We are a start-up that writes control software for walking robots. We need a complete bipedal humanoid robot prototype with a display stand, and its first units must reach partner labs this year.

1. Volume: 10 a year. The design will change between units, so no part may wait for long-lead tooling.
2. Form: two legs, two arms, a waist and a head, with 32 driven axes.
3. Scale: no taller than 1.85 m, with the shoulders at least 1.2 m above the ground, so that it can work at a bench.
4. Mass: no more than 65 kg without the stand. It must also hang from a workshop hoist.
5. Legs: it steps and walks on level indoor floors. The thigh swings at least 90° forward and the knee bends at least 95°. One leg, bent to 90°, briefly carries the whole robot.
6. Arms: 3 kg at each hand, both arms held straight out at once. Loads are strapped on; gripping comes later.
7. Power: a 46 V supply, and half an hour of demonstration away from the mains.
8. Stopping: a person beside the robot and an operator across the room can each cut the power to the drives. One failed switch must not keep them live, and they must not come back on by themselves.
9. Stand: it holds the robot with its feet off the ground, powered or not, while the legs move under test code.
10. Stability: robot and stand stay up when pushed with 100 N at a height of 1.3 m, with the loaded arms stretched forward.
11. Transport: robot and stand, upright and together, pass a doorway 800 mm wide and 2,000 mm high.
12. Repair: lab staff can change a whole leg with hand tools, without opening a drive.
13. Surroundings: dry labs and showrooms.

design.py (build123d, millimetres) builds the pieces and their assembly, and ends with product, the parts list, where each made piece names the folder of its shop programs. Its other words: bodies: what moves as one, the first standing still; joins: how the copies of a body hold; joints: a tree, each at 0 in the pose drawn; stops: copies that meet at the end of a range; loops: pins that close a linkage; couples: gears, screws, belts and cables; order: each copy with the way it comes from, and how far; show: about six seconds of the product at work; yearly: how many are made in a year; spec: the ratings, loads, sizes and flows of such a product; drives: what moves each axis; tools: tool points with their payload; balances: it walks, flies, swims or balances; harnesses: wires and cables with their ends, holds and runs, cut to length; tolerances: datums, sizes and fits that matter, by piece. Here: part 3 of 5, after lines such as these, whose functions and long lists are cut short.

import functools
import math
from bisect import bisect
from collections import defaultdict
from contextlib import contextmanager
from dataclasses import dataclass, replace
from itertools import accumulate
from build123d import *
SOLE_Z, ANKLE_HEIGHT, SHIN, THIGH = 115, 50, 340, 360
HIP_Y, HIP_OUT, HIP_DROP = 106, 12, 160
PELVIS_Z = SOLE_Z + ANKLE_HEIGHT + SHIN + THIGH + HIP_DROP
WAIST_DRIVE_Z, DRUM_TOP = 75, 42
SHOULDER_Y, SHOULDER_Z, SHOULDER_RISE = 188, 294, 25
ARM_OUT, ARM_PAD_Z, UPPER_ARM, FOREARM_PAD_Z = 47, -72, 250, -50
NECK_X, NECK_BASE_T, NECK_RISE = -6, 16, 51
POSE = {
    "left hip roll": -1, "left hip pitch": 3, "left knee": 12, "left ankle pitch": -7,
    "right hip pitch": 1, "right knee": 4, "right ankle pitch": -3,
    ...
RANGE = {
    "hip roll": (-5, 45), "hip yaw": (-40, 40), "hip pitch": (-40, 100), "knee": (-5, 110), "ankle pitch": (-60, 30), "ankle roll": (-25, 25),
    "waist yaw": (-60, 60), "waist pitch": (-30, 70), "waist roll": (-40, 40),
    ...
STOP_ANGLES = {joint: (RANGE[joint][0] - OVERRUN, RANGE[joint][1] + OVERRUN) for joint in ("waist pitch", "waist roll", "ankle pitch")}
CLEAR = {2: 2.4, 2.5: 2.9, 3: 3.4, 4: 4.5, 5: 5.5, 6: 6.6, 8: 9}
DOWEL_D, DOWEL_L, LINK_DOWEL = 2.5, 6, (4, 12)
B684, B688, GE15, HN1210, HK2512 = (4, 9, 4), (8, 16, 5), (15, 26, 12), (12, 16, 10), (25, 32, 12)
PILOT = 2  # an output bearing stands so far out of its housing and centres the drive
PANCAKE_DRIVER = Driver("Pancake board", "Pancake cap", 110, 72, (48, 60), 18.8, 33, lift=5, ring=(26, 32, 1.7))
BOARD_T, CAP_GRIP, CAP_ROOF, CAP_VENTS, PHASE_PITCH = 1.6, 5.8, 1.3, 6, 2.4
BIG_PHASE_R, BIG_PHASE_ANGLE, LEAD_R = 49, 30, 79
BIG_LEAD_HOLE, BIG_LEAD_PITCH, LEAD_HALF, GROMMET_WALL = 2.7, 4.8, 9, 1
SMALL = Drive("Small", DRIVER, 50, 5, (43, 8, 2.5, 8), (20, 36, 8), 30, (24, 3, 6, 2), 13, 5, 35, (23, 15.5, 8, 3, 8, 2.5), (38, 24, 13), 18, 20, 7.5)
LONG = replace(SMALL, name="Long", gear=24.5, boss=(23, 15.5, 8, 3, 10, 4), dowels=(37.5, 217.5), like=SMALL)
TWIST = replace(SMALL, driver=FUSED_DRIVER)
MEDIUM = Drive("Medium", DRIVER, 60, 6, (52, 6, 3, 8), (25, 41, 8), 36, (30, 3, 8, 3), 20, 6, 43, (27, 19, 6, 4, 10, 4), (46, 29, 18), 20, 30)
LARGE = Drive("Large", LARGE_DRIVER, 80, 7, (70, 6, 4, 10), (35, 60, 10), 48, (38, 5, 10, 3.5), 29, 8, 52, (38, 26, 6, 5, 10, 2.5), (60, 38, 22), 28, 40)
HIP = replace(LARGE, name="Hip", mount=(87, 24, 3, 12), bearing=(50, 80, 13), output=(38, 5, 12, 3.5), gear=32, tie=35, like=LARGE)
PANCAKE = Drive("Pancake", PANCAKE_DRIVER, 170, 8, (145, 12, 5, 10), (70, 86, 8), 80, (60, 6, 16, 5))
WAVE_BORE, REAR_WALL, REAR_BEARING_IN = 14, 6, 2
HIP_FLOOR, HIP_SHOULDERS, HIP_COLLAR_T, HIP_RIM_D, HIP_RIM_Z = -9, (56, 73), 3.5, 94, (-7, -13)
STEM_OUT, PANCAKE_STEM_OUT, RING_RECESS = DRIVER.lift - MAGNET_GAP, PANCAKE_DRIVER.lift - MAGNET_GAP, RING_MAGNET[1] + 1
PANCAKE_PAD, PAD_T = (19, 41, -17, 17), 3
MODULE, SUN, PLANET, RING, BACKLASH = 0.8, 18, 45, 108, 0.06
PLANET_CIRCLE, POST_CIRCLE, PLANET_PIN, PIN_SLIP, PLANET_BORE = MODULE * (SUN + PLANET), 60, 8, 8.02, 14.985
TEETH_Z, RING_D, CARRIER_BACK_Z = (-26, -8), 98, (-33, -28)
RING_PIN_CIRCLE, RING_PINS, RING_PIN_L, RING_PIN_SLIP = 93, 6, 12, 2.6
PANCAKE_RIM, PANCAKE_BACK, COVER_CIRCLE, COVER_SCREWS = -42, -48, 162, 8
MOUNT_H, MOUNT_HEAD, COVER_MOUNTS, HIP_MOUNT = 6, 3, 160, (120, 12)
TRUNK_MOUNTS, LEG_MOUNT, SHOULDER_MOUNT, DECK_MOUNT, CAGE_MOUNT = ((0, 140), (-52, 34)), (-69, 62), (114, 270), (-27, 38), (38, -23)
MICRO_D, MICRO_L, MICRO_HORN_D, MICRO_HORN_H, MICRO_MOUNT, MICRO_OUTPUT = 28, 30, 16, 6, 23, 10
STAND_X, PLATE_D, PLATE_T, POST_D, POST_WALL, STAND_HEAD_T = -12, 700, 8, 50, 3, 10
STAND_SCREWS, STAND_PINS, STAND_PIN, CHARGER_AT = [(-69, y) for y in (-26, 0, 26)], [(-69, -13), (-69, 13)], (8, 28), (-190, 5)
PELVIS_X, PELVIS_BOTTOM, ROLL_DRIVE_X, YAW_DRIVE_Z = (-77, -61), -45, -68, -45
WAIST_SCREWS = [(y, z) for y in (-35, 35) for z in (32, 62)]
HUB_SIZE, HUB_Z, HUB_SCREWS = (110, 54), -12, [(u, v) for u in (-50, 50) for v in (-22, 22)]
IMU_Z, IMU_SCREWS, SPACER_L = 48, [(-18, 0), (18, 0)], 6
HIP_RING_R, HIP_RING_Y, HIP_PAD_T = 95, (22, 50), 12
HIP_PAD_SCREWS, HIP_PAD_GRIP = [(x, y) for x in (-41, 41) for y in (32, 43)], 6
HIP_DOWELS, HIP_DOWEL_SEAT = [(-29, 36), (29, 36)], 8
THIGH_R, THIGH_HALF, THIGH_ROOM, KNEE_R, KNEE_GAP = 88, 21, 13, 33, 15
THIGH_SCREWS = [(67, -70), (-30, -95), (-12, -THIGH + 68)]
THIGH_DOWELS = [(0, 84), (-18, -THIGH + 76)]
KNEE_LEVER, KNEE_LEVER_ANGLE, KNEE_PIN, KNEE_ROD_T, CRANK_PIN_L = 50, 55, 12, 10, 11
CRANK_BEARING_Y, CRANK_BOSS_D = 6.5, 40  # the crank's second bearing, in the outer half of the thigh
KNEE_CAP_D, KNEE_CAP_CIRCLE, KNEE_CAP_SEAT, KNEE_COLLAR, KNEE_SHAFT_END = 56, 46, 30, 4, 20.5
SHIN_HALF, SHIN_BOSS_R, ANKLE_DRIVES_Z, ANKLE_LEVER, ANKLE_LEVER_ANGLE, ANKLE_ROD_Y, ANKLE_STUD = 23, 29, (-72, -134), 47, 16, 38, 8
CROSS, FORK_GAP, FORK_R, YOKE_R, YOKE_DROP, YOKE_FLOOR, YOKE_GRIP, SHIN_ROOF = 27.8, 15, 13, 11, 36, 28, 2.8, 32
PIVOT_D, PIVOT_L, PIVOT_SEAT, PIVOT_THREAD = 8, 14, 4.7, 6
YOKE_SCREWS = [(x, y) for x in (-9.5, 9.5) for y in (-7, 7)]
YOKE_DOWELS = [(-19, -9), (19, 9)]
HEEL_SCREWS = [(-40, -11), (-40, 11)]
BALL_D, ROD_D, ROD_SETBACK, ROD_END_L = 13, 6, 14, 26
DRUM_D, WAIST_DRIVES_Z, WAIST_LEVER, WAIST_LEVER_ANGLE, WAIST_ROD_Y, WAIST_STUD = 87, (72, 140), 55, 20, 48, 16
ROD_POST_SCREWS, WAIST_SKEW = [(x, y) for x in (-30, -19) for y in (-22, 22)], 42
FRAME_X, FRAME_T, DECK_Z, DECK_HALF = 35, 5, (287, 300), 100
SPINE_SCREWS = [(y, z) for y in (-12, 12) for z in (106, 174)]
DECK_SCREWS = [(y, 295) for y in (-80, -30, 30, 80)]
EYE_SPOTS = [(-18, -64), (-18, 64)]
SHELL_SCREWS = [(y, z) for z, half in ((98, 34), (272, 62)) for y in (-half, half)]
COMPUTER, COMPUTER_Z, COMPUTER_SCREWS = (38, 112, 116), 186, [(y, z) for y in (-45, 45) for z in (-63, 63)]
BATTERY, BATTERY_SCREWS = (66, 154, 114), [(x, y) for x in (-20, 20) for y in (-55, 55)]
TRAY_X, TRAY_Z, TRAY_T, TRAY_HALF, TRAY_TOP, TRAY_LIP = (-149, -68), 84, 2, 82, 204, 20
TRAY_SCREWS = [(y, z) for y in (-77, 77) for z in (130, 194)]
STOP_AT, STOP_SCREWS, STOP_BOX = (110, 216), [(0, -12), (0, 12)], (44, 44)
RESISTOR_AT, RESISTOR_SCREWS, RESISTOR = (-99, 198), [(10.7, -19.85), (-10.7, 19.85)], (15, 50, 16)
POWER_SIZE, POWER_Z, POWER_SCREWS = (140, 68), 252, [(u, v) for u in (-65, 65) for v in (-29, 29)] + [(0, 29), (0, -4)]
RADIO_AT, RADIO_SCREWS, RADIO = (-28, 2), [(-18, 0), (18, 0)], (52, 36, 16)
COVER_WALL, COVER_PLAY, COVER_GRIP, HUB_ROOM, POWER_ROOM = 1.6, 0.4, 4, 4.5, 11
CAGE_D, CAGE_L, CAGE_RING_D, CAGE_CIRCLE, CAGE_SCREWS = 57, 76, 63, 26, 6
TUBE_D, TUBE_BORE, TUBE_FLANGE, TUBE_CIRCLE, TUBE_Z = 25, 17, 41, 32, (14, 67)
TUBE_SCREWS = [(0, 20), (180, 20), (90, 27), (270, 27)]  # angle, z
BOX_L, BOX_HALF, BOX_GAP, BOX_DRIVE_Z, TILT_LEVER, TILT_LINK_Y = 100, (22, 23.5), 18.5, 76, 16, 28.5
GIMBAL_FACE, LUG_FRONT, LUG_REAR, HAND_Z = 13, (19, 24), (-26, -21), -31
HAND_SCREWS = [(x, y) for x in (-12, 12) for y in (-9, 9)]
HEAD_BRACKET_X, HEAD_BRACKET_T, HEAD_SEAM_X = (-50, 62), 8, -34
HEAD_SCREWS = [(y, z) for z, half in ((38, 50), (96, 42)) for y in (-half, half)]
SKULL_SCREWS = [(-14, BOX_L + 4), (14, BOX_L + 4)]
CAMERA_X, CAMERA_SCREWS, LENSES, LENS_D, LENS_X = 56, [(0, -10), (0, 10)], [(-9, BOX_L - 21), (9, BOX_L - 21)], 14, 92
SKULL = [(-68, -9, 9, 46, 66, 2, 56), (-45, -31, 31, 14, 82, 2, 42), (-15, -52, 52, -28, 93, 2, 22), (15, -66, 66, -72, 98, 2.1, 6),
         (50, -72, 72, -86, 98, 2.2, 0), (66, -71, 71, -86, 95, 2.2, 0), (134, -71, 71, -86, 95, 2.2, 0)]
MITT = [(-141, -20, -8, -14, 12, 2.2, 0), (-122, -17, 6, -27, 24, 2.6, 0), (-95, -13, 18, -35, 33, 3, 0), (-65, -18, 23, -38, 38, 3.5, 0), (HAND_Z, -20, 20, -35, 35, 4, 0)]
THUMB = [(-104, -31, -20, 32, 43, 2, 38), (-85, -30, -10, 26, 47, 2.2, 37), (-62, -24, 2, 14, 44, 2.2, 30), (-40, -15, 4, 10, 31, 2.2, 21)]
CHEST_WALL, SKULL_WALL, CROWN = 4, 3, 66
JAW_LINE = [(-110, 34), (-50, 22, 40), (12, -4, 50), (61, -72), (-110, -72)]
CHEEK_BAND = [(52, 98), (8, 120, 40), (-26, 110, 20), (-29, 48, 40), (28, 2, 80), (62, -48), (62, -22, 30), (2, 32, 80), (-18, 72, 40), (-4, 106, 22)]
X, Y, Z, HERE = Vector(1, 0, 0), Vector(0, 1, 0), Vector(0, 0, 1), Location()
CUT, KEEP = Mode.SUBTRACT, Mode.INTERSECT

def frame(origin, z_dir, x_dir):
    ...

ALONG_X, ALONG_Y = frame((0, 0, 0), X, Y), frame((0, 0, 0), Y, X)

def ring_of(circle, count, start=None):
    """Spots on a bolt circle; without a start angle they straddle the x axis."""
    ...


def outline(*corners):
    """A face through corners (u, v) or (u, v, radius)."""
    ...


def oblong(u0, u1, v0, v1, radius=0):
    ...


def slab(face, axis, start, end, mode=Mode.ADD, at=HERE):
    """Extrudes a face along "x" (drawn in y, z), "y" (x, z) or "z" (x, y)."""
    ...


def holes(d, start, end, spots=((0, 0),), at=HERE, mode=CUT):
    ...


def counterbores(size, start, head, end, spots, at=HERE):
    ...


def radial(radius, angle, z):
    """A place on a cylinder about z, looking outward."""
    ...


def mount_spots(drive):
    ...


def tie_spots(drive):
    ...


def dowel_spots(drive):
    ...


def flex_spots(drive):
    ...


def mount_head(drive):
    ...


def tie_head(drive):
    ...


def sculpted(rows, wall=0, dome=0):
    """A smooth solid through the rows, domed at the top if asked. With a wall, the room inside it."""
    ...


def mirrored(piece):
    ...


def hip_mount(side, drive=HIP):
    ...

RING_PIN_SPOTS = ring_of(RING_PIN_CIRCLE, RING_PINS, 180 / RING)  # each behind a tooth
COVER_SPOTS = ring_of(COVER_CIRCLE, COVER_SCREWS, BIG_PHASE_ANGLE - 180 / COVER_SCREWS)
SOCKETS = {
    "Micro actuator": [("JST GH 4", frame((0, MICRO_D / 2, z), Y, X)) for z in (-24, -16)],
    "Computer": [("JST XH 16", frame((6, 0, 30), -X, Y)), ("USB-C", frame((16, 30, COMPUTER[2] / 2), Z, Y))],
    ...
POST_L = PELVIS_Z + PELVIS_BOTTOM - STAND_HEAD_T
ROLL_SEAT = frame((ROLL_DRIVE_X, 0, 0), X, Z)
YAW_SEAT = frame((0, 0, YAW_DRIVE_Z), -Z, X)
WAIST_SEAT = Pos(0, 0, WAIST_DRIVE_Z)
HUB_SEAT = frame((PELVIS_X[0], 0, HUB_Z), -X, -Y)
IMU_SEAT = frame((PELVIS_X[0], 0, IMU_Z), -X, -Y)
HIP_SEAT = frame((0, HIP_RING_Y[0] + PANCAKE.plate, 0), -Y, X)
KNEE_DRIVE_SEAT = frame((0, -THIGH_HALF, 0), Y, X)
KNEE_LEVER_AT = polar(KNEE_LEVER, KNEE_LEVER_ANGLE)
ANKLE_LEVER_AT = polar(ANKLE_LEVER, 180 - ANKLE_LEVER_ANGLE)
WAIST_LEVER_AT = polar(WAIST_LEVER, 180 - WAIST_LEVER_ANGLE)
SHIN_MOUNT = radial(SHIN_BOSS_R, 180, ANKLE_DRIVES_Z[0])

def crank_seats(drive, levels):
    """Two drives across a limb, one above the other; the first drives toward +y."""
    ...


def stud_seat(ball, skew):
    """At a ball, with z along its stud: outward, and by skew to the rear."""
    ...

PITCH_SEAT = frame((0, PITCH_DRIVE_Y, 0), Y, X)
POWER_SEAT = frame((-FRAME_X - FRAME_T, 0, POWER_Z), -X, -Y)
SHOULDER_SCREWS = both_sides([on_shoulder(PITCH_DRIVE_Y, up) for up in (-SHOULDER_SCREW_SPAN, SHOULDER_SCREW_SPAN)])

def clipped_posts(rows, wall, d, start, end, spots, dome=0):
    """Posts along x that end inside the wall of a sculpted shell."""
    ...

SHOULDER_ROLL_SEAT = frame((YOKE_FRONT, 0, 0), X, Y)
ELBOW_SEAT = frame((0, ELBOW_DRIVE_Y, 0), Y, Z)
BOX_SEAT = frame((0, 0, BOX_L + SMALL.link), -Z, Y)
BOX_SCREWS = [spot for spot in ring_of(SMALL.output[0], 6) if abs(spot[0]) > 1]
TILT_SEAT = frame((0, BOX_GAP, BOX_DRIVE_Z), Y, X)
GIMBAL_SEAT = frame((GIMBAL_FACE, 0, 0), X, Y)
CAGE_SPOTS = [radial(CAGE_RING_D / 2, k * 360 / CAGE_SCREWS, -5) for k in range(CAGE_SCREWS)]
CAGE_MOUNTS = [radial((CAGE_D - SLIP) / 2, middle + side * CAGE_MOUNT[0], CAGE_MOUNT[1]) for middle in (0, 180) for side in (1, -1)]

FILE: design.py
@functools.cache
def make_left_hand():
    with BuildPart() as part:
        add(sculpted(MITT))
        add(sculpted(THUMB))
        holes(4, HAND_Z, HAND_Z - 8, HAND_SCREWS)  # heat-set inserts M3
    return part.part


def make_right_hand():
    return mirrored(make_left_hand())


def make_head_bracket():
    # On top of the head's frame
    top = BOX_L + HEAD_BRACKET_T
    with BuildPart() as part:
        slab(oblong(*HEAD_BRACKET_X, -20, 20, 3), "z", BOX_L, top)
        for x in (-26, 30):
            slab(oblong(x - 11, x + 11, -9, 9, 5), "z", BOX_L, top, CUT)
        holes(3, BOX_L, top, BOX_SCREWS, Rot(0, 0, 90))
        counterbores(3, BOX_L, BOX_L + 4, top, CAMERA_SCREWS, Pos(CAMERA_X, 0, 0))
        holes(3, HEAD_BRACKET_X[0], HEAD_BRACKET_X[0] + 9, SKULL_SCREWS, ALONG_X)
    return part.part


@functools.cache
def skull():
    with BuildPart() as recess:
        slab(outline(*CHEEK_BAND), "y", -90, 90)
        add(sculpted(SKULL, 1.2, CROWN), mode=CUT)
    with BuildPart() as part:
        add(sculpted(SKULL, 0, CROWN))
        add(recess.part, mode=CUT)
        add(sculpted(SKULL, SKULL_WALL, CROWN), mode=CUT)
        slab(outline(*JAW_LINE), "y", -90, 90, CUT)
    return part.part


def make_face_shell():
    posts = clipped_posts(SKULL, SKULL_WALL, 9, HEAD_SEAM_X, 110, HEAD_SCREWS, CROWN)
    shell = skull()
    with BuildPart() as part:
        add(shell)
        split(bisect_by=Plane.YZ.offset(HEAD_SEAM_X), keep=Keep.TOP)
        add(posts)
        holes(4, HEAD_SEAM_X, HEAD_SEAM_X + 8, HEAD_SCREWS, ALONG_X)  # heat-set inserts M3
        holes(LENS_D + 1, 70, 110, LENSES, ALONG_X)
    return part.part


def make_rear_head_shell():
    feet = ((HEAD_SEAM_X, HEAD_SCREWS), (HEAD_BRACKET_X[0], SKULL_SCREWS))
    posts = [clipped_posts(SKULL, SKULL_WALL, 10, x, -110, spots, CROWN) for x, spots in feet]
    shell = skull()
    with BuildPart() as part:
        add(shell)
        split(bisect_by=Plane.YZ.offset(HEAD_SEAM_X), keep=Keep.BOTTOM)
        add(posts)
        for x, spots in feet:
            holes(CLEAR[3], x, x - 3, spots, ALONG_X)
            holes(6.5, x - 3, -110, spots, ALONG_X)
    return part.part


# ---------------------------------------------------------------- Places, joints and order of assembly

PLACES, BODIES, JOINTS, UNITS = defaultdict(list), defaultdict(list), {}, {}
JOINS, LOOPS, COUPLES, STOPS, DRIVES, TOOLS, HARNESSES, STEPS = [], [], [], [], [], [], [], [[]]
FRAMES, COPIES, MOUNTS = {}, {}, {}
OVER = Rot(180, 0, 0)


def point(at, spot=(0, 0, 0)):
    return [round(v, 4) for v in (at * Pos(*spot)).position]


def toward(at, way):
    return [round(v, 7) for v in (at * Pos(way)).position - at.position]


def put(piece, body, *places):
    names = []
    for place in places:
        PLACES[piece].append(place)
        names.append(f"{piece}-{len(PLACES[piece])}")
    BODIES[body] += names
    COPIES[body, piece] = names[0]
    return names


def step(names, at, way=Z, travel=60, ahead=False, lift=0):
    """With ahead, the copies go on before the sub-assembly that is being built; with lift, their last move is so far along z."""
    steps = STEPS[-2 if ahead else -1]
    move = {"path": [toward(at, Z * -lift), toward(at, way * travel)]} if lift else {"from": toward(at, way), "travel": travel}
    steps.append({"put": names} | (move if steps else {}))


def fit(piece, body, at, way=Z, travel=60, **joins):
    """Adds one copy, which comes from its own direction way; joins are given as press=copy, glue=copy and so on."""
    name, = put(piece, body, at)
    step([name], at, way, travel)
    JOINS.extend([name, other, how] for how, other in joins.items())
    return name


def fit_all(piece, body, at, spots, way=Z, travel=60, **joins):
    names = put(piece, body, *[at * Pos(u, v, 0) for u, v in spots])
    step(names, at, way, travel)
    JOINS.extend([name, other, how] for how, other in joins.items() for name in names)
    return names


def screws(size, length, body, at, z, spots, down=False, kind="Screw"):
    """Screws that bear at z; with down, their heads look toward -z."""
    at = at * Pos(0, 0, z)
    return fit_all(f"{kind} M{size}x{length}", body, at * OVER if down else at, [(u, -v if down else v) for u, v in spots])


@contextmanager
def aside(name, at, way=Z, travel=120, lift=0):
    """A sub-assembly that is built on the bench and then put on as one."""
    STEPS.append([])
    yield
    steps = STEPS.pop()
    STEPS[-1].append({"group": name, "steps": steps})
    step(["@" + name], at, way, travel, lift=lift)


def tie_mount(name, body, at):
    MOUNTS[name] = fit("Tie mount", body, at, Z, 8), at
    fit("Sunk screw M3x6", body, at * Pos(0, 0, MOUNT_HEAD), Z, 12)


def cover_mounts(body, at, side, angles):
    """On a pancake drive's cover, at angles in the left leg's drive."""
    for name, angle in angles.items():
        tie_mount(name, body, at * Rot(0, 0, side * angle) * Pos(COVER_MOUNTS / 2, 0, PANCAKE_BACK) * OVER)


def bearing(kind, inner_body, outer_body, at, way):
    rings = put(f"{kind} inner", inner_body, at) + put(f"{kind} outer", outer_body, at)
    step(rings, at, way)
    return rings


def pressed(*pairs):
    JOINS.extend([a, b, "press"] for a, b in pairs)


def hinge(name, on, moves, at, axis, angle=None):
    """Lists a hinge through the origin of at, and gives the frame of the body that it moves."""
    angle = POSE.get(name, 0) if angle is None else angle
    JOINTS[name] = {"name": name, "type": "hinge", "on": on, "moves": moves, "at": point(at), "axis": toward(at, axis)}
    if limits := RANGE.get(name.removeprefix("left ").removeprefix("right ")):
        JOINTS[name]["range"] = [limit - angle for limit in limits]
    FRAMES[moves] = at * Location((0, 0, 0), tuple(axis), angle)
    return FRAMES[moves]


def sided(at, side):
    """The frame on a mirrored piece."""
    plane = Plane(at)
    return frame(*[(v.X, side * v.Y, v.Z) for v in (plane.origin, plane.z_dir, plane.x_dir)])


def driven(joint, rated, peak, speed, unit=None, other=None):
    motor = UNITS[unit or joint]["motor"]
    DRIVES.append({"joint": joint, "by": motor, "rated": rated, "peak": peak, "speed": speed, "brake": False} | ({"with": other} if other else {}))


def end_stops(joint, *between):
    for angle in STOP_ANGLES[joint.removeprefix("left ").removeprefix("right ")]:
        STOPS.append({"joint": joint, "at": angle - POSE.get(joint, 0), "between": list(between)})


def close_drive(joint, drive, at, back, motor, housing):
    """Driver board and cap, on the rear face z = back."""
    body, driver = JOINTS[joint]["on"], drive.driver
    pcb = fit(driver.board, body, at * Pos(0, 0, back - driver.lift) * OVER)
    cap = fit(driver.cap, body, at * Pos(0, 0, back), -Z)
    screws(2.5, 10, body, at, back - driver.lift - CAP_GRIP, driver.screws, True)
    UNITS[joint] = {"drive": drive, "at": at, "back": back, "motor": motor, "board": pcb, "cap": cap, "housing": housing}


def cylinder_drive(joint, drive, ratio, at, out):
    """Builds a strain wave drive from its motor forward, and screws it into its bracket; out is the frame of its output flange."""
    fixed, moving, spinning, base, hip = JOINTS[joint]["on"], JOINTS[joint]["moves"], f"{joint} rotor", drive.like or drive, drive is HIP
    gears, motor, stem_end = base if hip else drive, at * Pos(0, 0, drive.motor - base.motor), out * Pos(0, 0, drive.back - STEM_OUT)
    floor, set_back = PILOT - gears.bearing[2], Pos(0, 0, drive.motor - gears.motor)
    ties = base.mount[2], drive.tie, fixed, at, tie_head(drive), tie_spots(drive)
    with aside(f"{joint} drive", at, -Z):
        housing = fit(f"{base.name} motor housing", fixed, motor)
        coils = fit(f"{base.name} stator", fixed, motor, glue=housing)
        with aside(spinning, at):
            shaft = fit(f"{base.name} rotor shaft", spinning, motor)
            wave = fit(f"{gears.name} wave generator {ratio}", spinning, at * set_back, glue=shaft)  # retaining compound
            magnets = fit(f"{base.name} rotor", spinning, motor, -Z, glue=shaft)
            front = bearing("Bearing 684", moving, spinning, at * Pos(0, 0, -drive.gear - B684[2]), Z)
            rear = bearing("Bearing 688", spinning, fixed, at * Pos(0, 0, drive.back + REAR_BEARING_IN), -Z)
        fit("Encoder magnet", spinning, stem_end, -Z, glue=shaft)
        fit(f"{gears.name} circular spline {ratio}", fixed, at * set_back)
        if hip:
            case = fit("Hip gear housing", fixed, at)
            screws(*ties)
        with aside(f"{joint} output", at):
            if hip:
                flange = fit("Hip output flange", moving, out)
                inner, outer = bearing("Hip output bearing", moving, fixed, at * Pos(0, 0, HIP_FLOOR), Z)
            else:
                case = fit(f"{drive.name} gear housing", fixed, at)
                for face, way in ((0, Z), (-drive.gear, -Z)) if drive.dowels else ():
                    fit_all("Dowel", fixed, at * Pos(0, 0, face - DOWEL_L / 2), dowel_spots(drive), way, press=case)
                inner, outer = bearing(f"{base.name} output bearing", moving, fixed, at * Pos(0, 0, floor), Z)
                flange = fit(f"{drive.name} output flange", moving, out)
            fit("Dowel", moving, out * Pos(drive.output[0] / 2, 0, drive.out - DOWEL_L / 2), press=flange)
            flex = fit(f"{gears.name} flexspline {ratio}", moving, out * set_back, -Z)
            screws(*drive.boss[3:5], moving, out * set_back, floor - drive.boss[5], flex_spots(drive), True)
            stem = fit(f"{base.name} encoder stem", moving, stem_end, -Z, glue=flange)
        if not hip:
            screws(*ties)
        fit("Output magnet", moving, stem_end, -Z, glue=stem)
        if base is LARGE:
            fit("Small gap pad", fixed, at * Pos(0, 0, drive.back), -Z, glue=housing)
        close_drive(joint, drive, at, drive.back, [coils, magnets], housing)
    screws(*drive.mount[2:], fixed, at, HIP_RIM_Z[1] if hip else mount_head(drive), mount_spots(drive), hip)
    if hip:
        fit("Hip bearing spacer", moving, out)
    pressed((front[1], shaft), (rear[0], shaft))
    pressed((front[0], flange), (rear[1], housing))  # push fits against a shoulder
    pressed((flange, inner), (outer, case))  # push fits, clamped on their faces
    JOINTS[spinning] = {"name": spinning, "type": "hinge", "on": fixed, "moves": spinning, "at": point(at), "axis": JOINTS[joint]["axis"]}
    COUPLES.append({"follows": spinning, "drive": joint, "ratio": -ratio, "between": [wave, flex], "unit": True})

def pancake_drive(joint, at, out):
    fixed, moving, spinning, axis = JOINTS[joint]["on"], JOINTS[joint]["moves"], f"{joint} rotor", JOINTS[joint]["axis"]
    floor, pins, planets = PILOT - PANCAKE.bearing[2], ring_of(PLANET_CIRCLE, 3, 0), []
    x, y, _ = toward(at.inverse() * out, X)
    turn = math.degrees(math.atan2(y, x))
    spun, stem_end = out * Rot(0, 0, turn * RING / SUN), out * Pos(0, 0, PANCAKE_BACK - PANCAKE_STEM_OUT)
    with aside(f"{joint} drive", at, -Z):
        housing = fit("Pancake housing", fixed, at)
        coils = fit("Pancake stator", fixed, at, -Z, glue=housing)
        fit_all("Ring pin", fixed, at * Pos(0, 0, -RING_PIN_L), RING_PIN_SPOTS, press=housing)
        ring = fit("Ring gear", fixed, at, -Z, glue=housing)
        inner, outer = bearing("Pancake output bearing", moving, fixed, at * Pos(0, 0, floor), Z)
        carrier = fit("Planet carrier", moving, out)
        front = bearing("Bearing 688", spinning, moving, at * Pos(0, 0, floor), -Z)
        fit_all("Planet pin", moving, out * Pos(0, 0, CARRIER_BACK_Z[0] + 1.5), pins, -Z, press=carrier)
        for k, spot in enumerate(pins, 1):
            body, place = f"{joint} planet {k}", out * Pos(*spot, 0) * Rot(0, 0, -turn * RING / PLANET)
            with aside(body, at, -Z):
                planets.append(fit("Planet gear", body, place))
                fit("Planet needle bearing", body, place, press=planets[-1])
            JOINTS[body] = {"name": body, "type": "hinge", "on": moving, "moves": body, "at": point(place, (0, 0, -17)), "axis": axis}
            COUPLES.append({"follows": body, "drive": joint, "ratio": -RING / PLANET, "between": [planets[-1], ring], "planet": True})
        fit("Carrier back", moving, out, -Z)
        screws(5, 30, moving, out, CARRIER_BACK_Z[0] + 6, ring_of(POST_CIRCLE, 3), True)
        stem = fit("Pancake encoder stem", moving, stem_end, -Z, glue=carrier)
        with aside(spinning, at, -Z):
            sun = fit("Sun gear", spinning, spun)
            hub = fit("Pancake rotor hub", spinning, spun, -Z, press=sun)
            magnets = fit("Pancake rotor", spinning, spun, glue=hub)
            rear = bearing("Bearing 688", spinning, fixed, at * Pos(0, 0, PANCAKE_BACK + 1), -Z)
        cover = fit("Pancake cover", fixed, at, -Z)
        screws(3, 8, fixed, at, PANCAKE_BACK + 3.2, COVER_SPOTS, True)
        holder = fit("Encoder hub", spinning, at, -Z, glue=sun)
        fit("Pancake encoder magnet", spinning, stem_end, -Z, glue=holder)
        fit("Output magnet", moving, stem_end, -Z, glue=stem)
        fit("Lead grommet", fixed, at, -Z, glue=cover)
        fit("Gap pad", fixed, at * Pos(0, 0, PANCAKE_BACK - PANCAKE_DRIVER.lift + PAD_T), -Z, glue=cover)
        close_drive(joint, PANCAKE, at, PANCAKE_BACK, [coils, magnets], cover)
    screws(*PANCAKE.mount[2:], fixed, at, mount_head(PANCAKE), mount_spots(PANCAKE))
    pressed((rear[0], sun))
    pressed((front[0], sun), (front[1], carrier), (rear[1], cover))  # push fits against a shoulder
    pressed((carrier, inner), (outer, housing))  # push fits, clamped on their faces
    JOINTS[spinning] = {"name": spinning, "type": "hinge", "on": fixed, "moves": spinning, "at": point(at), "axis": axis}
    COUPLES.append({"follows": spinning, "drive": joint, "ratio": 1 + RING / SUN, "between": [sun, planets[0]], "planet": True})


def micro_drive(joint, fixed, moving, at, out):
    UNITS[joint] = {"at": at, "motor": put("Micro actuator", fixed, at) + put("Micro horn", moving, out)}
    step(UNITS[joint]["motor"], at, -Z)
    screws(2, 6, fixed, at, 2.5, ring_of(MICRO_MOUNT, 4))


def output_screws(drive, body, out):
    circle, size, length, grip = drive.output
    screws(size, length, body, out, drive.out + grip, ring_of(circle, 6))


def fit_yoke(piece, body, at, under):
    fit_all("Yoke dowel", body, at * Pos(0, 0, -YOKE_DROP - LINK_DOWEL[1] / 2), YOKE_DOWELS, press=under)
    yoke = fit(piece, body, at)
    screws(5, 12, body, at, YOKE_GRIP - YOKE_DROP, YOKE_SCREWS)
    return yoke


def fork_bushes(body, fork, at):
    for place in (at, at * OVER):
        fit("Flanged bush", body, place * Pos(0, 0, FORK_GAP), -Z, 12, press=fork)


def cross_pivots(body, at):
    for place in (at, at * OVER):
        fit("Cross pivot", body, place * Pos(0, 0, CROSS / 2 - PIVOT_SEAT))


def crank_angle(pivot, beyond, spot):
    """The angle at which the crank's ball is a rod's length from the ball on the body beyond the cross."""
    angle, rod = 0, (pivot.position - beyond.position).length
    for _ in range(12):
        angle += math.degrees((rod - math.dist(point(pivot * Rot(0, angle, 0), spot), point(beyond, spot))) / -spot[0])
    return angle


def crank_drives(name, drive, ratio, crank, body, at, side, levels, lever_at, across, beyond):
    """The two drives of an ankle or of the waist, with their cranks."""
    for level, y, z, place in zip(("first", "second"), (side, -side), levels, crank_seats(drive, levels)):
        joint, place = f"{name} {level} crank", sided(place, side)
        angle = crank_angle(at * Pos(0, 0, z), beyond, (lever_at[0], y * across, lever_at[1]))
        turning = hinge(joint, body, joint, at * Pos(0, 0, z), Y, angle)
        out = turning * frame((0, place.position.Y, 0), Plane(place).z_dir, (lever_at[0], 0, lever_at[1]))
        cylinder_drive(joint, drive, ratio, at * place * Rot(0, 0, 90 * (drive is SMALL)), out)
        fit(crank, joint, out)
        output_screws(drive, joint, out)


def push_rods(name, rods, stud, body, at, side, lever_at, across, skew=0):
    """From each crank to a ball stud on the body beyond the cross."""
    for level, piece, y in zip(("first", "second"), rods, (side, -side)):
        crank, rod, spot = f"{name} {level} crank", f"{name} {level} rod", (lever_at[0], y * across, lever_at[1])
        ends = [FRAMES[crank] * stud_seat(spot, 0), at * stud_seat(spot, skew)]
        line = ends[0].position - ends[1].position
        eyes = [frame(end.position, line * way, line.cross(Vector(toward(end, Z)))) for end, way in zip(ends, (1, -1))]
        with aside(rod, ends[0], Z, 30):  # each stud is then turned home by its hexagon
            fit(piece, rod, eyes[1] * OVER)
            heads = [put(f"{stud} rod end", rod, eye) + put(f"{stud} ball stud", owner, end) for owner, end, eye in zip((crank, body), ends, eyes)]
            for eye in eyes:
                fit("Lock nut", rod, eye * Pos(0, 0, -ROD_END_L) * OVER, -Z)
            step(heads[0], eyes[0])
            if not skew:
                step(heads[1], eyes[1])
        if skew:
            step(heads[1], ends[1], ahead=True)
        JOINTS[rod] = {"name": rod, "type": "ball", "on": crank, "moves": rod, "at": point(ends[0]), "axis": toward(at, Y)}
        LOOPS.append({"type": "ball", "between": [rod, body], "at": point(ends[1])})


def build_pelvis():
    at = FRAMES["pelvis"] = Pos(0, 0, PELVIS_Z)
    plate = fit("Stand plate", "pelvis", Pos(STAND_X, 0, 0))
    post = fit("Stand post", "pelvis", Pos(STAND_X, 0, 0), weld=plate)  # MAG fillet welds
    head = fit("Stand head", "pelvis", Pos(0, 0, POST_L), weld=post)
    fit_all("Stand pin", "pelvis", Pos(0, 0, POST_L), STAND_PINS, press=head)
    fit("Pelvis plate", "pelvis", at)
    screws(8, 25, "pelvis", HERE, POST_L, STAND_SCREWS, True)
    drum = hinge("waist yaw", "pelvis", "waist drum", at * WAIST_SEAT, Z)
    with aside("waist yaw", at, X):
        fit("Waist bracket", "pelvis", at)
        cylinder_drive("waist yaw", LARGE, 50, at * WAIST_SEAT * Rot(0, 0, 60), drum)
    screws(6, 25, "pelvis", at * ALONG_X, PELVIS_X[0], WAIST_SCREWS, True)
    fit("Inertial sensor", "pelvis", at * IMU_SEAT)
    screws(3, 8, "pelvis", at * IMU_SEAT, 3, IMU_SCREWS)
    fit_board("Hub board", "pelvis", at * HUB_SEAT, HUB_SCREWS)
    fit("Hub cover", "pelvis", at * HUB_SEAT)
    screws(3, 16, "pelvis", at * HUB_SEAT, SPACER_L + BOARD_T + COVER_GRIP, HUB_SCREWS)
    tie_mount("pelvis", "pelvis", at * frame((PELVIS_X[0], *TRUNK_MOUNTS[1]), -X, Z))


def fit_board(piece, body, at, spots):
    fit_all("Board spacer", body, at, spots)
    fit(piece, body, at * Pos(0, 0, SPACER_L))


def build_leg(side):
    n = "left" if side > 0 else "right"
    title, flip = n.title(), Rot(0, 0, 90 - 90 * side)
    inlet = Rot(0, 0, 90 + 90 * side)  # turns a pancake drive's male supply socket toward its feed
    hip, carrier, thigh, shin, cross, foot, crank, rod = (f"{n} {part}" for part in ("hip", "hip carrier", "thigh", "shin", "ankle cross", "foot", "knee crank", "knee rod"))
    root = FRAMES["pelvis"] * Pos(0, side * HIP_Y, 0)
    roll_out = hinge(f"{n} hip roll", "pelvis", hip, root, X * side) * ROLL_SEAT
    on_hip = FRAMES[hip] * Pos(0, side * HIP_OUT, 0)
    on_carrier = hinge(f"{n} hip yaw", hip, carrier, on_hip, Z * side) * Pos(0, 0, -HIP_DROP)
    on_thigh = hinge(f"{n} hip pitch", carrier, thigh, on_carrier, -Y)
    on_shin = hinge(f"{n} knee", thigh, shin, on_thigh * Pos(0, 0, -THIGH), Y)
    on_cross = hinge(f"{n} ankle pitch", shin, cross, on_shin * Pos(0, 0, -SHIN), Y)
    on_foot = hinge(f"{n} ankle roll", cross, foot, on_cross, X * side)
    bend, pin = POSE[f"{n} knee"], Pos(KNEE_LEVER_AT[0], 0, KNEE_LEVER_AT[1])
    on_crank = hinge(crank, thigh, crank, on_thigh, Y, bend)
    on_rod = hinge(rod, crank, rod, on_crank * pin, Y, -bend) * frame((0, 0, 0), Y, -Z)
    LOOPS.append({"between": [rod, shin], "at": point(on_shin * pin), "axis": toward(on_shin, Y)})
    crank_out = on_crank * frame((0, -side * THIGH_HALF, 0), Y * side, pin.position)
    hip_out, yaw_out = on_thigh * sided(HIP_SEAT, side), on_carrier * flip * Pos(0, 0, HIP_DROP) * YAW_SEAT

    tie_mount(f"{n} leg", "pelvis", FRAMES["pelvis"] * sided(frame((*LEG_MOUNT, PELVIS_BOTTOM), -Z, Y), side))
    cylinder_drive(f"{n} hip roll", HIP, 100, root * ROLL_SEAT, roll_out)
    fit(f"{title} hip bracket", hip, on_hip, X)
    output_screws(HIP, hip, roll_out)
    cylinder_drive(f"{n} hip yaw", HIP, 50, on_hip * YAW_SEAT, yaw_out)
    tie_mount(f"{n} hip roll", "pelvis", root * ROLL_SEAT * hip_mount(side))
    tie_mount(f"{n} hip yaw", hip, on_hip * YAW_SEAT * hip_mount(side) * Rot(0, 0, 90))
    fit("Hip pad", carrier, on_carrier * flip, -Z)
    output_screws(HIP, carrier, yaw_out)
    with aside(f"{n} leg", on_carrier, X, 400, LINK_DOWEL[1] - HIP_DOWEL_SEAT + 0.5):
        ring = fit("Hip ring", carrier, on_carrier * flip)
        fit_all("Yoke dowel", carrier, on_carrier * flip * Pos(0, 0, HIP_RING_R - HIP_DOWEL_SEAT), HIP_DOWELS, press=ring)
        pancake_drive(f"{n} hip pitch", on_carrier * Rot(0, -30, 0) * sided(HIP_SEAT, side) * inlet, hip_out)
        cover_mounts(carrier, UNITS[f"{n} hip pitch"]["at"] * inlet, side, {f"{n} hip in": 90, f"{n} hip out": -90})
        outer = fit(f"{title} outer thigh", thigh, on_thigh, -Y * side)
        screws(6, 16, thigh, hip_out, PANCAKE.link + THIGH_HALF - THIGH_ROOM, ring_of(PANCAKE.output[0], 6), kind="Sunk screw")
        fit_all("Dowel", thigh, on_thigh * ALONG_Y * Pos(0, 0, -DOWEL_L / 2), [(x, -z) for x, z in THIGH_DOWELS], -Z * side, press=outer)
        fit("Crank needle bearing", thigh, on_thigh * flip * ALONG_Y * Pos(0, 0, CRANK_BEARING_Y), -Z, press=outer)
        with aside(f"{n} knee", on_thigh, -Y * side):
            fit(f"{title} inner thigh", thigh, on_thigh)
            pancake_drive(crank, on_thigh * Rot(0, -30, 0) * sided(KNEE_DRIVE_SEAT, side) * inlet, crank_out)
            cover_mounts(thigh, UNITS[crank]["at"] * inlet, side, {f"{n} knee in": 90, f"{n} knee out": 180})
            with aside(crank, crank_out):
                fit("Crank journal", crank, crank_out, -Z, press=fit("Knee crank", crank, crank_out))
            screws(6, 16, crank, crank_out, PANCAKE.out + PANCAKE.output[3], ring_of(PANCAKE.output[0], 6), kind="Sunk screw")
            with aside(shin, on_thigh, Y * side):
                bone = fit(f"{title} shin", shin, on_shin)
                fork_bushes(shin, bone, on_shin * Pos(0, 0, -SHIN) * ALONG_Y)
                fit("Knee shaft", thigh, on_shin * ALONG_Y)
                rings = [bearing("Knee bearing", thigh, shin, on_shin * ALONG_Y * way * Pos(0, 0, KNEE_COLLAR), Z) for way in (HERE, OVER)]
                pressed(*[(race, bone) for _, race in rings])
                with aside(rod, on_thigh, Z):
                    bar = fit("Knee rod", rod, on_rod)
                    fit_all("Rod needle bearing", rod, on_rod, [(0, 0), (THIGH, 0)], press=bar)
                fit("Knee pin", shin, on_shin * pin * ALONG_Y * Pos(0, 0, -14), press=bone)
            pin_end = crank_out * Pos(KNEE_LEVER, 0, PANCAKE.out + PANCAKE.output[3] + CRANK_PIN_L)
            fit("Crank washer", crank, pin_end)
            screws(5, 8, crank, pin_end, 1.2, [(0, 0)])
        screws(4, 30, thigh, on_thigh * ALONG_Y, side * (5 - THIGH_HALF), [(x, -z) for x, z in THIGH_SCREWS], side > 0)
        for way in (HERE, OVER):
            at = on_thigh * Pos(0, 0, -THIGH) * ALONG_Y * way
            fit("Knee cap", thigh, at)
            screws(3, 8, thigh, at, THIGH_HALF + 3, ring_of(KNEE_CAP_CIRCLE, 8), kind="Sunk screw")
            screws(6, 16, thigh, at, THIGH_HALF + 4.5, [(0, 0)], kind="Sunk screw")
        crank_drives(f"{n} ankle", SMALL, 100, "Ankle crank", shin, on_shin, side, ANKLE_DRIVES_Z, ANKLE_LEVER_AT, ANKLE_ROD_Y, on_foot)
        tie_mount(shin, shin, on_shin * SHIN_MOUNT * Rot(0, 0, side * 35))
        with aside(foot, on_foot, -Z):
            plate = fit("Foot", foot, on_foot * Pos(0, 0, -YOKE_DROP))
            yoke = fit_yoke("Cross yoke", foot, on_foot, plate)
            fork_bushes(foot, yoke, on_foot * ALONG_X)
            fit("Joint cross", cross, on_cross)
            cross_pivots(cross, on_cross * ALONG_X)
            fit("Heel post", foot, on_foot)
            screws(5, 12, foot, on_foot, -YOKE_DROP - 4.5, HEEL_SCREWS, True)
            fit("Sole", foot, on_foot * Pos(0, 0, -ANKLE_HEIGHT), -Z, glue=plate)
        cross_pivots(cross, on_cross * ALONG_Y)
        push_rods(f"{n} ankle", ("Long ankle rod", "Short ankle rod"), "Ankle", foot, on_foot, side, ANKLE_LEVER_AT, ANKLE_ROD_Y)
    screws(5, 16, carrier, on_carrier * flip, HIP_RING_R + HIP_PAD_GRIP, HIP_PAD_SCREWS)
    end_stops(f"{n} ankle pitch", yoke, bone)
    driven(f"{n} hip roll", 62, 100, 350)
    driven(f"{n} hip yaw", 33, 72, 700)
    driven(f"{n} hip pitch", 50, 225, 1500)
    driven(f"{n} knee", 50, 225, 1500, crank)  # below 15 and beyond 95 degrees the rod's limit of 6 kN gives less, 150 at the least
    # The ankles only place and trim the flat foot; the robot keeps its balance by stepping
    driven(f"{n} ankle pitch", 15, 40, 410, f"{n} ankle first crank", f"{n} ankle roll")
    driven(f"{n} ankle roll", 12, 33, 480, f"{n} ankle second crank", f"{n} ankle pitch")


def build_chest():
    drum = FRAMES["waist drum"]
    base = drum * Pos(0, 0, DRUM_TOP + YOKE_DROP)
    cross = hinge("waist pitch", "waist drum", "waist cross", base, Y)
    at = hinge("waist roll", "waist cross", "chest", cross, X)
    with aside("waist drum", drum):
        fit("Waist drum", "waist drum", drum)
        fit("Waist rod post", "waist drum", base)
        screws(5, 16, "waist drum", drum, DRUM_TOP - 8, ROD_POST_SCREWS, True)
    output_screws(LARGE, "waist drum", drum)
    yoke = fit_yoke("Waist yoke", "waist drum", base * Rot(0, 0, 90), COPIES["waist drum", "Waist drum"])
    fork_bushes("waist drum", yoke, base * ALONG_Y)
    fit("Joint cross", "waist cross", cross)
    cross_pivots("waist cross", cross * ALONG_Y)
    with aside("spine", at):
        spine = fit("Spine", "chest", at)
        fork_bushes("chest", spine, at * ALONG_X)
        crank_drives("waist", MEDIUM, 100, "Waist crank", "chest", at, 1, WAIST_DRIVES_Z, WAIST_LEVER_AT, WAIST_ROD_Y, base)
        push_rods("waist", ("Short waist rod", "Long waist rod"), "Waist", "waist drum", base, 1, WAIST_LEVER_AT, WAIST_ROD_Y, WAIST_SKEW)
    cross_pivots("waist cross", cross * ALONG_X)
    front, rear = at * frame((FRAME_X, 0, 0), X, Y), at * frame((-FRAME_X, 0, 0), -X, -Y)
    fit("Chest front plate", "chest", front)
    with aside("chest rear", rear):
        stop = rear * Pos(*STOP_AT, FRAME_T)
        fit("Chest rear plate", "chest", rear)
        step(put("Stop box", "chest", stop) + put("Stop button", "chest", stop), stop)  # drawn released, without its stroke
        screws(4, 10, "chest", stop, -FRAME_T, STOP_SCREWS, True)
        fit("Brake resistor", "chest", rear * Pos(*RESISTOR_AT, FRAME_T))
        screws(3, 8, "chest", rear * Pos(*RESISTOR_AT, FRAME_T), 2.5, RESISTOR_SCREWS)
        tie_mount("chest", "chest", rear * Pos(*TRUNK_MOUNTS[0], FRAME_T) * Rot(0, 0, 90))
        for n, side in (("left", -1), ("right", 1)):
            tie_mount(f"{n} shoulder", "chest", rear * Pos(side * SHOULDER_MOUNT[0], SHOULDER_MOUNT[1], FRAME_T) * Rot(0, 0, side * 45))
    for plate in (front, rear):
        screws(5, 12, "chest", plate, FRAME_T, SPINE_SCREWS)
    fit("Computer", "chest", at * Pos(FRAME_X + FRAME_T, 0, COMPUTER_Z), X)
    screws(3, 10, "chest", front * Pos(0, COMPUTER_Z, 0), FRAME_T + 6, COMPUTER_SCREWS)
    fit_board("Power board", "chest", at * POWER_SEAT, POWER_SCREWS)
    screws(3, 12, "chest", at * POWER_SEAT, SPACER_L + BOARD_T, POWER_SCREWS[4:])
    with aside("power cover", at * POWER_SEAT):
        radio = at * POWER_SEAT * Pos(*RADIO_AT, SPACER_L + BOARD_T + POWER_ROOM + COVER_WALL)
        fit("Power cover", "chest", at * POWER_SEAT)
        fit("Radio stop", "chest", radio)
        screws(3, 6, "chest", radio, -COVER_WALL, RADIO_SCREWS, True)
    screws(3, 16, "chest", at * POWER_SEAT, SPACER_L + BOARD_T + COVER_GRIP, POWER_SCREWS[:4])
    with aside("deck", at):
        neck = at * Pos(NECK_X, 0, DECK_Z[1])
        fit("Chest deck", "chest", at)
        fit("Neck base", "chest", neck)
        fit("Drive cage", "chest", neck * Pos(0, 0, NECK_BASE_T + CAGE_L))
        screws(4, 30, "chest", neck, -8, ring_of(CAGE_CIRCLE, 4), True)
        fit_all("Lifting eye", "chest", at * Pos(0, 0, DECK_Z[1]), EYE_SPOTS)
        for name, side in (("deck", 1), ("neck", -1)):
            tie_mount(name, "chest", at * Pos(DECK_MOUNT[0], side * DECK_MOUNT[1], DECK_Z[1]))
    for plate in (front, rear):
        screws(4, 12, "chest", plate, FRAME_T, DECK_SCREWS, kind="Sunk screw")
    for joint in ("waist pitch", "waist roll"):
        end_stops(joint, spine, yoke)
    driven("waist yaw", 33, 72, 700)
    driven("waist pitch", 58, 80, 350, "waist first crank", "waist roll")
    driven("waist roll", 52, 80, 370, "waist second crank", "waist pitch")


def caged_drive(joint, drive, ratio, at, out, turn):
    body = JOINTS[joint]["on"]
    with aside(f"{joint} ring", at):
        fit("Cage ring", body, at)
        cylinder_drive(joint, drive, ratio, at * Rot(0, 0, turn), out)
    for spot in CAGE_SPOTS:
        fit("Sunk screw M3x6", body, at * spot, Z, 10)


def gimbal_drives(name, box, on_box, gimbal, on_gimbal, yoke, on_yoke, tilt):
    """Fills a box frame: one actuator in the gimbal turns the yoke, and the other tilts the gimbal by a crank and a link."""
    crank, link = f"{name} crank", f"{name} link"
    on_crank = hinge(crank, box, crank, on_box * TILT_SEAT, Z, tilt)
    pin = on_crank * Pos(-TILT_LEVER, 0, TILT_LINK_Y - BOX_GAP)
    on_link = hinge(link, crank, link, pin, Z, -tilt)
    lever_pin = on_gimbal * frame((-TILT_LEVER, TILT_LINK_Y, 0), Y, X)
    LOOPS.append({"between": [link, gimbal], "at": point(lever_pin), "axis": toward(on_gimbal, Y)})
    micro_drive(f"{name} pitch", box, crank, on_box * TILT_SEAT * Rot(0, 0, 90), on_crank)
    with aside(gimbal, on_box, -Z):
        fit("Gimbal", gimbal, on_gimbal)
        micro_drive(f"{name} roll", gimbal, yoke, on_gimbal * GIMBAL_SEAT, on_yoke * GIMBAL_SEAT)
    for way in (HERE, OVER):
        fit("Small bush", box, on_box * ALONG_Y * way * Pos(0, 0, BOX_GAP), press=COPIES[box, "Box frame"])
        fit("Gimbal pivot", gimbal, on_gimbal * ALONG_Y * way * Pos(0, 0, BOX_GAP - 0.2))
    fit("Tilt crank", crank, on_crank)
    screws(2.5, 8, crank, on_crank, TILT_LINK_Y - BOX_GAP, ring_of(MICRO_OUTPUT, 4))
    fit("Tilt link", link, on_link * Pos(0, 0, 0.2) * Rot(0, 0, 90))
    fit("Link pin", crank, pin)
    fit("Link pin", gimbal, lever_pin)
    driven(f"{name} pitch", 2.5, 4.8, 330)
    driven(f"{name} roll", 2.5, 4.8, 330)


def yoke_screws(gimbal, on_gimbal, yoke, on_yoke, piece):
    screws(2.5, 8, yoke, on_yoke * ALONG_X, LUG_FRONT[1], ring_of(MICRO_OUTPUT, 4))
    fit("Small bush", yoke, on_yoke * frame((LUG_REAR[1], 0, 0), -X, Y), press=COPIES[yoke, piece])
    fit("Gimbal pivot", gimbal, on_gimbal * frame((LUG_REAR[1] + 0.2, 0, 0), -X, Y))


def build_arm(side):
    n = "left" if side > 0 else "right"
    flip, roll = Rot(0, 0, 90 - 90 * side), Rot(90 - 90 * side, 0, 0)
    shoulder, link, upper, elbow, forearm, gimbal, hand = (f"{n} {part}" for part in ("shoulder", "shoulder link", "upper arm", "elbow link", "forearm", "wrist gimbal", "hand"))
    root = FRAMES["chest"] * Pos(0, side * SHOULDER_Y, SHOULDER_Z) * Rot(side * SHOULDER_RISE, 0, 0)
    on_shoulder = hinge(f"{n} shoulder pitch", "chest", shoulder, root, -Y)
    on_link = hinge(f"{n} shoulder roll", shoulder, link, on_shoulder * Rot(-side * SHOULDER_RISE, 0, 0), X * side)
    pad = on_link * Pos(0, side * ARM_OUT, ARM_PAD_Z)
    on_upper = hinge(f"{n} upper arm yaw", link, upper, pad * Pos(0, 0, -CAGE_L), Z * side)
    bracket = on_upper * Pos(0, 0, CAGE_L - ARM_PAD_Z - UPPER_ARM)
    on_elbow = hinge(f"{n} elbow", upper, elbow, bracket, -Y)
    cage = on_elbow * Pos(0, 0, FOREARM_PAD_Z - CAGE_L)
    on_box = hinge(f"{n} forearm yaw", elbow, forearm, cage, Z * side) * Pos(0, 0, -SMALL.link - BOX_L)
    on_gimbal = hinge(f"{n} wrist pitch", forearm, gimbal, on_box, Y)
    on_hand = hinge(f"{n} wrist roll", gimbal, hand, on_gimbal, X * side)

    with aside(f"{n} shoulder pitch", root * roll * PITCH_SEAT):
        fit("Shoulder plate", "chest", root * roll * PITCH_SEAT)
        cylinder_drive(f"{n} shoulder pitch", MEDIUM, 100, root * roll * PITCH_SEAT * Rot(0, 0, 90), on_shoulder * roll * PITCH_SEAT)
    for way in (1, -1):
        spots = [(y, z) for y, z in SHOULDER_SCREWS if y * way * side > 0]
        screws(4, 12, "chest", FRAMES["chest"] * frame((way * FRAME_X, 0, 0), X * way, Y * way), FRAME_T, spots, kind="Sunk screw")
    fit("Shoulder yoke", shoulder, on_shoulder * roll, Y)
    output_screws(MEDIUM, shoulder, on_shoulder * roll * PITCH_SEAT)
    cylinder_drive(f"{n} shoulder roll", MEDIUM, 100, on_shoulder * roll * SHOULDER_ROLL_SEAT, on_link * sided(SHOULDER_ROLL_SEAT, side))
    with aside(link, on_link, X):
        fit(f"{n.title()} shoulder link", link, on_link)
        fit("Drive cage", link, pad * Pos(0, 0, -CAGE_L) * OVER)
        screws(4, 12, link, pad, 5.5, ring_of(CAGE_CIRCLE, 4))
        for way, k in (("out", side < 0), ("in", 2 + (side > 0))):
            tie_mount(f"{link} {way}", link, pad * Pos(0, 0, -CAGE_L) * OVER * CAGE_MOUNTS[k])
    output_screws(MEDIUM, link, on_link * SHOULDER_ROLL_SEAT)
    caged_drive(f"{n} upper arm yaw", LONG, 100, pad * Pos(0, 0, -CAGE_L) * OVER, on_upper * OVER, 90)
    fit("Arm hub", upper, on_upper * OVER)
    output_screws(SMALL, upper, on_upper * OVER)
    with aside(f"{n} lower arm", on_upper, -Z, 25):
        fit("Elbow bracket", upper, bracket * flip)
        fit("Arm tube", upper, on_upper * OVER, -Z)
        screws(3, 12, upper, on_upper * OVER, TUBE_Z[1] - 6, ring_of(TUBE_CIRCLE, 4), True)
        cylinder_drive(f"{n} elbow", LONG, 100, bracket * flip * ELBOW_SEAT * Rot(0, 0, 90), on_elbow * flip * ELBOW_SEAT)
        with aside(elbow, on_elbow * flip, Y):
            fit("Elbow yoke", elbow, on_elbow * flip)
            fit("Drive cage", elbow, cage * OVER)
            screws(4, 10, elbow, on_elbow, FOREARM_PAD_Z + 3.5, ring_of(CAGE_CIRCLE, 4))
            for way, k in (("out", 2 + (side < 0)), ("in", side < 0)):
                tie_mount(f"{elbow} {way}", elbow, cage * OVER * CAGE_MOUNTS[k])
        output_screws(SMALL, elbow, on_elbow * flip * ELBOW_SEAT)
        caged_drive(f"{n} forearm yaw", TWIST, 30, cage * OVER, on_box * BOX_SEAT, 90 + 90 * side)
        fit("Box frame", forearm, on_box, -Z)
        screws(3, 8, forearm, on_box * BOX_SEAT, SMALL.link + 5, BOX_SCREWS)
        gimbal_drives(f"{n} wrist", forearm, on_box, gimbal, on_gimbal, hand, on_hand, POSE.get(f"{n} wrist pitch", 0))
        with aside(hand, on_hand, -Z):
            mitt = fit(f"{n.title()} hand", hand, on_hand)
            fit_all("Insert", hand, on_hand * Pos(0, 0, HAND_Z), HAND_SCREWS, press=mitt)  # knurled, and melted in
            fit("Hand yoke", hand, on_hand)
            screws(3, 10, hand, on_hand, HAND_Z + 5, HAND_SCREWS, kind="Sunk screw")
        yoke_screws(gimbal, on_gimbal, hand, on_hand, "Hand yoke")
    for angle, z in TUBE_SCREWS:
        fit("Sunk screw M4x12", upper, on_upper * OVER * radial(TUBE_D / 2, angle, z), Z, 20)
    for joint, ratings in (("shoulder pitch", (27, 38, 350)), ("shoulder roll", (27, 38, 350)), ("upper arm yaw", (13, 30, 400)), ("elbow", (13, 30, 400)), ("forearm yaw", (4, 10, 1375))):
        driven(f"{n} {joint}", *ratings)
    TOOLS.append({"on": mitt, "at": point(on_hand, (0, 0, -70)), "payload_kg": 3})


def build_head():
    cage = FRAMES["chest"] * Pos(NECK_X, 0, DECK_Z[1] + NECK_BASE_T + CAGE_L)
    out = hinge("neck yaw", "chest", "neck", cage, Z)
    on_yoke = out * Pos(0, 0, SMALL.link + NECK_RISE)
    on_gimbal = hinge("neck roll", "neck", "neck gimbal", on_yoke, X)
    at = hinge("neck pitch", "neck gimbal", "head", on_gimbal, Y)
    caged_drive("neck yaw", TWIST, 30, cage, out, 90)
    driven("neck yaw", 4, 10, 1375)
    fit("Neck yoke", "neck", on_yoke)
    output_screws(SMALL, "neck", out)
    with aside("head frame", at):
        fit("Box frame", "head", at)
        fit("Head bracket", "head", at)
        screws(3, 10, "head", at * BOX_SEAT, SMALL.link + 5, BOX_SCREWS)
        gimbal_drives("neck", "head", at, "neck gimbal", on_gimbal, "neck", on_yoke, -POSE.get("neck pitch", 0))
        fit("Depth camera", "head", at * Pos(CAMERA_X, 0, BOX_L), -Z)
        screws(3, 8, "head", at * Pos(CAMERA_X, 0, BOX_L), 4, CAMERA_SCREWS)
    yoke_screws("neck gimbal", on_gimbal, "neck", on_yoke, "Neck yoke")


def close_up():
    at, head = FRAMES["chest"], FRAMES["head"]
    rear, front = TRAY_X
    fit_all("Tray spacer", "chest", at * ALONG_X * Pos(0, 0, front), TRAY_SCREWS, -Z)
    fit("Battery tray", "chest", at, -X)
    screws(4, 35, "chest", at * ALONG_X, front - TRAY_T, TRAY_SCREWS, True)
    pack = at * Pos((rear + front) / 2, 0, TRAY_Z + TRAY_T)
    step(put("Battery", "chest", pack), pack, -X, 150, lift=-TRAY_LIP - 2)
    screws(4, 8, "chest", pack, -TRAY_T, BATTERY_SCREWS, True)
    with aside("chest shell", at, X):
        fit("Chest panel", "chest", at, X, glue=fit("Chest shell", "chest", at))
    screws(3, 8, "chest", at * ALONG_X, FRAME_X + FRAME_T + 3, SHELL_SCREWS)
    fit("Rear head shell", "head", head, -X)
    screws(3, 8, "head", head * ALONG_X, HEAD_BRACKET_X[0] - 3, SKULL_SCREWS, True)
    with aside("face", head, X):
        face = fit("Face shell", "head", head)
        fit_all("Insert", "head", head * frame((HEAD_SEAM_X, 0, 0), -X, -Y), HEAD_SCREWS, press=face)  # knurled, and melted in
    screws(3, 8, "head", head * ALONG_X, HEAD_SEAM_X - 3, HEAD_SCREWS, True)
    fit("Charger", "pelvis", Pos(*CHARGER_AT, PLATE_T), rests=COPIES["pelvis", "Stand plate"])


build_pelvis()
build_leg(1)
build_leg(-1)
build_chest()
build_arm(1)
build_arm(-1)
build_head()
close_up()


# ---------------------------------------------------------------- Wiring
# BATTERY  46 V, 30 A fuse: battery lead to the power board.
# CONTROL  46 V, 2 A fuse, always on: computer (computer loom), stop button (stop lead) and radio stop (radio lead). The computer feeds the camera by USB.
# +46V     30 A, through two relays. Button, radio stop, computer and the brake resistor's thermostat each drop them, and only the start key closes them again.
#          A chopper holds it to 48 V, through 7 A (brake lead). Each motor has its driver on its own rear face; none has a brake.
#          Power board: each arm 6 A, waist cranks 6 A, neck 3 A. The last driver of an arm or the neck feeds the two bought actuators through 1 A.
#          Hub board, by the trunk: hip pitch and knee 25 A a leg, and from the knee's driver the ankles 6 A; hip roll and yaw 10 A a side; waist yaw 10 A; inertial sensor 1 A.
#          The computer shares the battery's 1.4 kW out, and keeps each branch within its fuse.
# Five CAN buses run with the supply from driver to driver: each arm, neck with waist cranks, left leg with waist yaw, right leg with inertial sensor.
# Each has 120 ohms at both ends: on the power board, by JP1 in the last ankle and waist drivers, and switched on in the last wrist and neck actuators.
# Plugs that fit each other have like pins: the four-pole JST XH carries CAN only, and stop button, radio stop and brake resistor each have a housing of their own.

UP, DOWN = (0, 0, 1), (0, 0, -1)

# Phase leads and their amps at the rated torque. The motors give 0.056, 0.066, 0.066 and 0.22 N m an amp; their peaks of 10, 10, 30 and 164 A last 0.3 s at most.
PHASES = {"Small": ("AWG22", 3.6), "Medium": ("AWG20", 6.7), "Large": ("AWG18", 13.3), "Pancake": ("AWG12", 36)}
GAUGES = {1: "AWG26", 3: "AWG22", 6: "AWG20", 10: "AWG16", 25: "AWG14", 30: "AWG12"}  # by the fuse before them

# Free lengths from plug to hold to plug
LENGTHS = {
    "phases": 10.5, "pancake phases": 80, "waist yaw feed": [41], "sensor lead": [60], "waist crank feed": [200], "waist crank link": [200],
    "computer loom": [105], "battery lead": [108], "stop lead": [56], "radio lead": [68], "brake lead": [80], "charger lead": [1750], "neck pitch loop": [44, 72, 10], "wrist pitch loop": [44, 72, 10],
    "hip feed": [72], "hip roll loop": [54, 135, 54], "ankle link": [230], "arm feed": [135], "shoulder roll loop": [84, 185, 85], "elbow loop": [76, 145, 80],
    "trunk": [350, 65, 85, 110, 120], "neck feed": [205], "neck yaw loop": [120, 266, 46], "camera lead": [120, 310, 150], "leg feed": [255, 95, 105, 31, 41],
    "hip pitch loop": [275, 225, 31, 41, 31, 41], "knee loop": [150, 207, 260, 55], "shoulder pitch loop": [65, 172, 90], "upper arm loop": [70, 185, 76], "wrist yaw loop": [67, 162, 56],
}


def spots(body, side, *places):
    return [point(FRAMES[body], (x, side * y, z)) for x, y, z in places]


def tie(piece, body, side, place, along):
    return {"tie": COPIES[body, piece], "at": spots(body, side, place)[0], "along": toward(FRAMES[body], along)}


def mount(name, bundle=4.6):
    copy, at = MOUNTS[name]
    return {"tie": copy, "at": point(at, (0, 0, MOUNT_H + bundle / 2 + 0.1)), "along": toward(at, X)}


def cap_tie(joint, place, along):
    """A tie through the vents of a driver's cap; place and along are in the drive's frame."""
    unit = UNITS[joint]
    return {"tie": unit["cap"], "at": point(unit["at"], (*place, unit["back"] - unit["drive"].driver.height - 2.4)), "along": toward(unit["at"], along)}


def port(joint, side, way, refs=("J1", "J2")):
    """That one of a driver's two sockets which looks the given way in its body."""
    unit = UNITS[joint]
    looks = Vector(toward(FRAMES[JOINTS[joint]["on"]], Vector(way[0], side * way[1], way[2])))
    return {"board": unit["board"], "ref": refs[looks.dot(Vector(toward(unit["at"], Y))) > 0]}

def socket(copy, index=0):
    piece, number = copy.rsplit("-", 1)
    plug, mouth = SOCKETS[piece][index]
    return outlet(copy, plug, PLACES[piece][int(number) - 1] * mouth)


def outlet(copy, by, at):
    return {"on": copy, "by": by, "at": point(at), "out": toward(at, Z), "row": toward(at, X)}


def on_hub(number):
    return {"board": "Hub board-1", "ref": f"J{number}"}


def on_power(number):
    return {"board": "Power board-1", "ref": f"J{number}"}


def harness(name, ends, runs, cover="sleeve", **words):
    """runs list ends by name, holds and points; only the first run has the cover."""
    lengths, holds, listed = iter(LENGTHS.get(name.removeprefix("left ").removeprefix("right "), ())), [], []
    for run in runs:
        via = []
        for stop in run:
            if isinstance(stop, dict):
                holds += [stop] * (stop not in holds)
                stop = f"hold{holds.index(stop) + 1}"
            via.append(stop)
        via = [item for stop in via[:-1] for item in ([stop, next(lengths, 0)] if isinstance(stop, str) else [stop])] + via[-1:]
        listed.append({"via": via, "cover": cover} if cover and not listed else via)
    HARNESSES.append({"name": name, "ends": {key: end | {"keyed": "label"} for key, end in ends.items()}, "holds": {f"hold{k}": h for k, h in enumerate(holds, 1)}, "runs": listed, **words})


def can_wire(pin, size="AWG26"):
    return f"{size} silicone twisted pair {'yellow' if pin % 2 else 'green'}"


def bus(name, first, way, last, fuse, amps, supply="+46V", line="", **words):
    """Supply and CAN pair from one socket to the next; supply and line name the nets where it leaves a fuse or a distribution board."""
    nets = ["+46V" if supply == "+46V" else supply + ">+46V", "GND", *(f"{net}_{line}>{net}" if line else net for net in ("CANH", "CANL"))]
    kinds = f"{GAUGES[fuse]} silicone red", f"{GAUGES[fuse]} silicone black", *(can_wire(pin, "AWG22" if fuse == 10 else "AWG26") for pin in (3, 4))  # VH contacts take no less
    wires = [[net, f"a.{pin}", f"b.{pin}", kind, amps if pin < 3 else 0.05] for pin, (net, kind) in enumerate(zip(nets, kinds), 1)]
    harness(name, {"a": first, "b": last}, [["a", *way, "b"]], wires=wires, **words)


def heavy_bus(name, ends, way, leads, fuse, amps, supply, signals, **words):
    """The supply on XT plugs (a, b) and the CAN pairs on plugs of their own (c, d), in one sleeve from hold to hold."""
    wires = [[supply, "a.2", "b.2", f"{GAUGES[fuse]} silicone red", amps], ["GND", "a.1", "b.1", f"{GAUGES[fuse]} silicone black", amps]]
    wires += [[net, f"c.{pin}", f"d.{pin}", can_wire(pin), 0.05] for pin, net in enumerate(signals, 5 - len(signals))]
    runs = [way, ["a", *leads[0], way[0]], ["c", *leads[0], way[0]], [way[-1], *leads[1], "b"], [way[-1], *leads[1], "d"]]
    harness(name, dict(zip("abcd", ends)), runs, wires=wires, **words)


def wire_motors():
    for joint, unit in UNITS.items():
        if "board" not in unit:
            continue
        at, back, drive = unit["at"], unit["back"], unit["drive"]
        size, amps = PHASES[(drive.like or drive).name]
        if drive is PANCAKE:
            at *= Rot(0, 0, BIG_PHASE_ANGLE)
            start, pitch = (LEAD_R, 0, -10.2), BIG_LEAD_PITCH
            way = [point(at, (r, 0, z)) for r, z in ((LEAD_R + 0.5, -40), (LEAD_R, back - 5), (71, back - 14.5), (57, back - 14.8))]
            run = {"via": ["coil", LENGTHS["pancake phases"], *way, "pads"], "dressed": True, "cover": "bonded"}  # laid side by side
        else:
            start, pitch = (*drive.driver.lead, back + 7), PHASE_PITCH
            run = ["coil", LENGTHS["phases"], "pads"]
        ends = {"coil": outlet(unit["motor"][0], "lead", at * frame(start, -Z, Y)) | {"pitch": pitch}, "pads": {"board": unit["board"], "ref": "J3", "out": toward(at, -Z if drive is PANCAKE else Z)}}
        wires = [[phase, f"coil.{pin}", f"pads.{pin}", f"{size} silicone {colour}", amps] for pin, (phase, colour) in enumerate(zip("UVW", ("blue", "white", "orange")), 1)]
        HARNESSES.append({"name": f"{joint} phases", "after": unit["board"], "ends": ends, "runs": [run], "wires": wires})
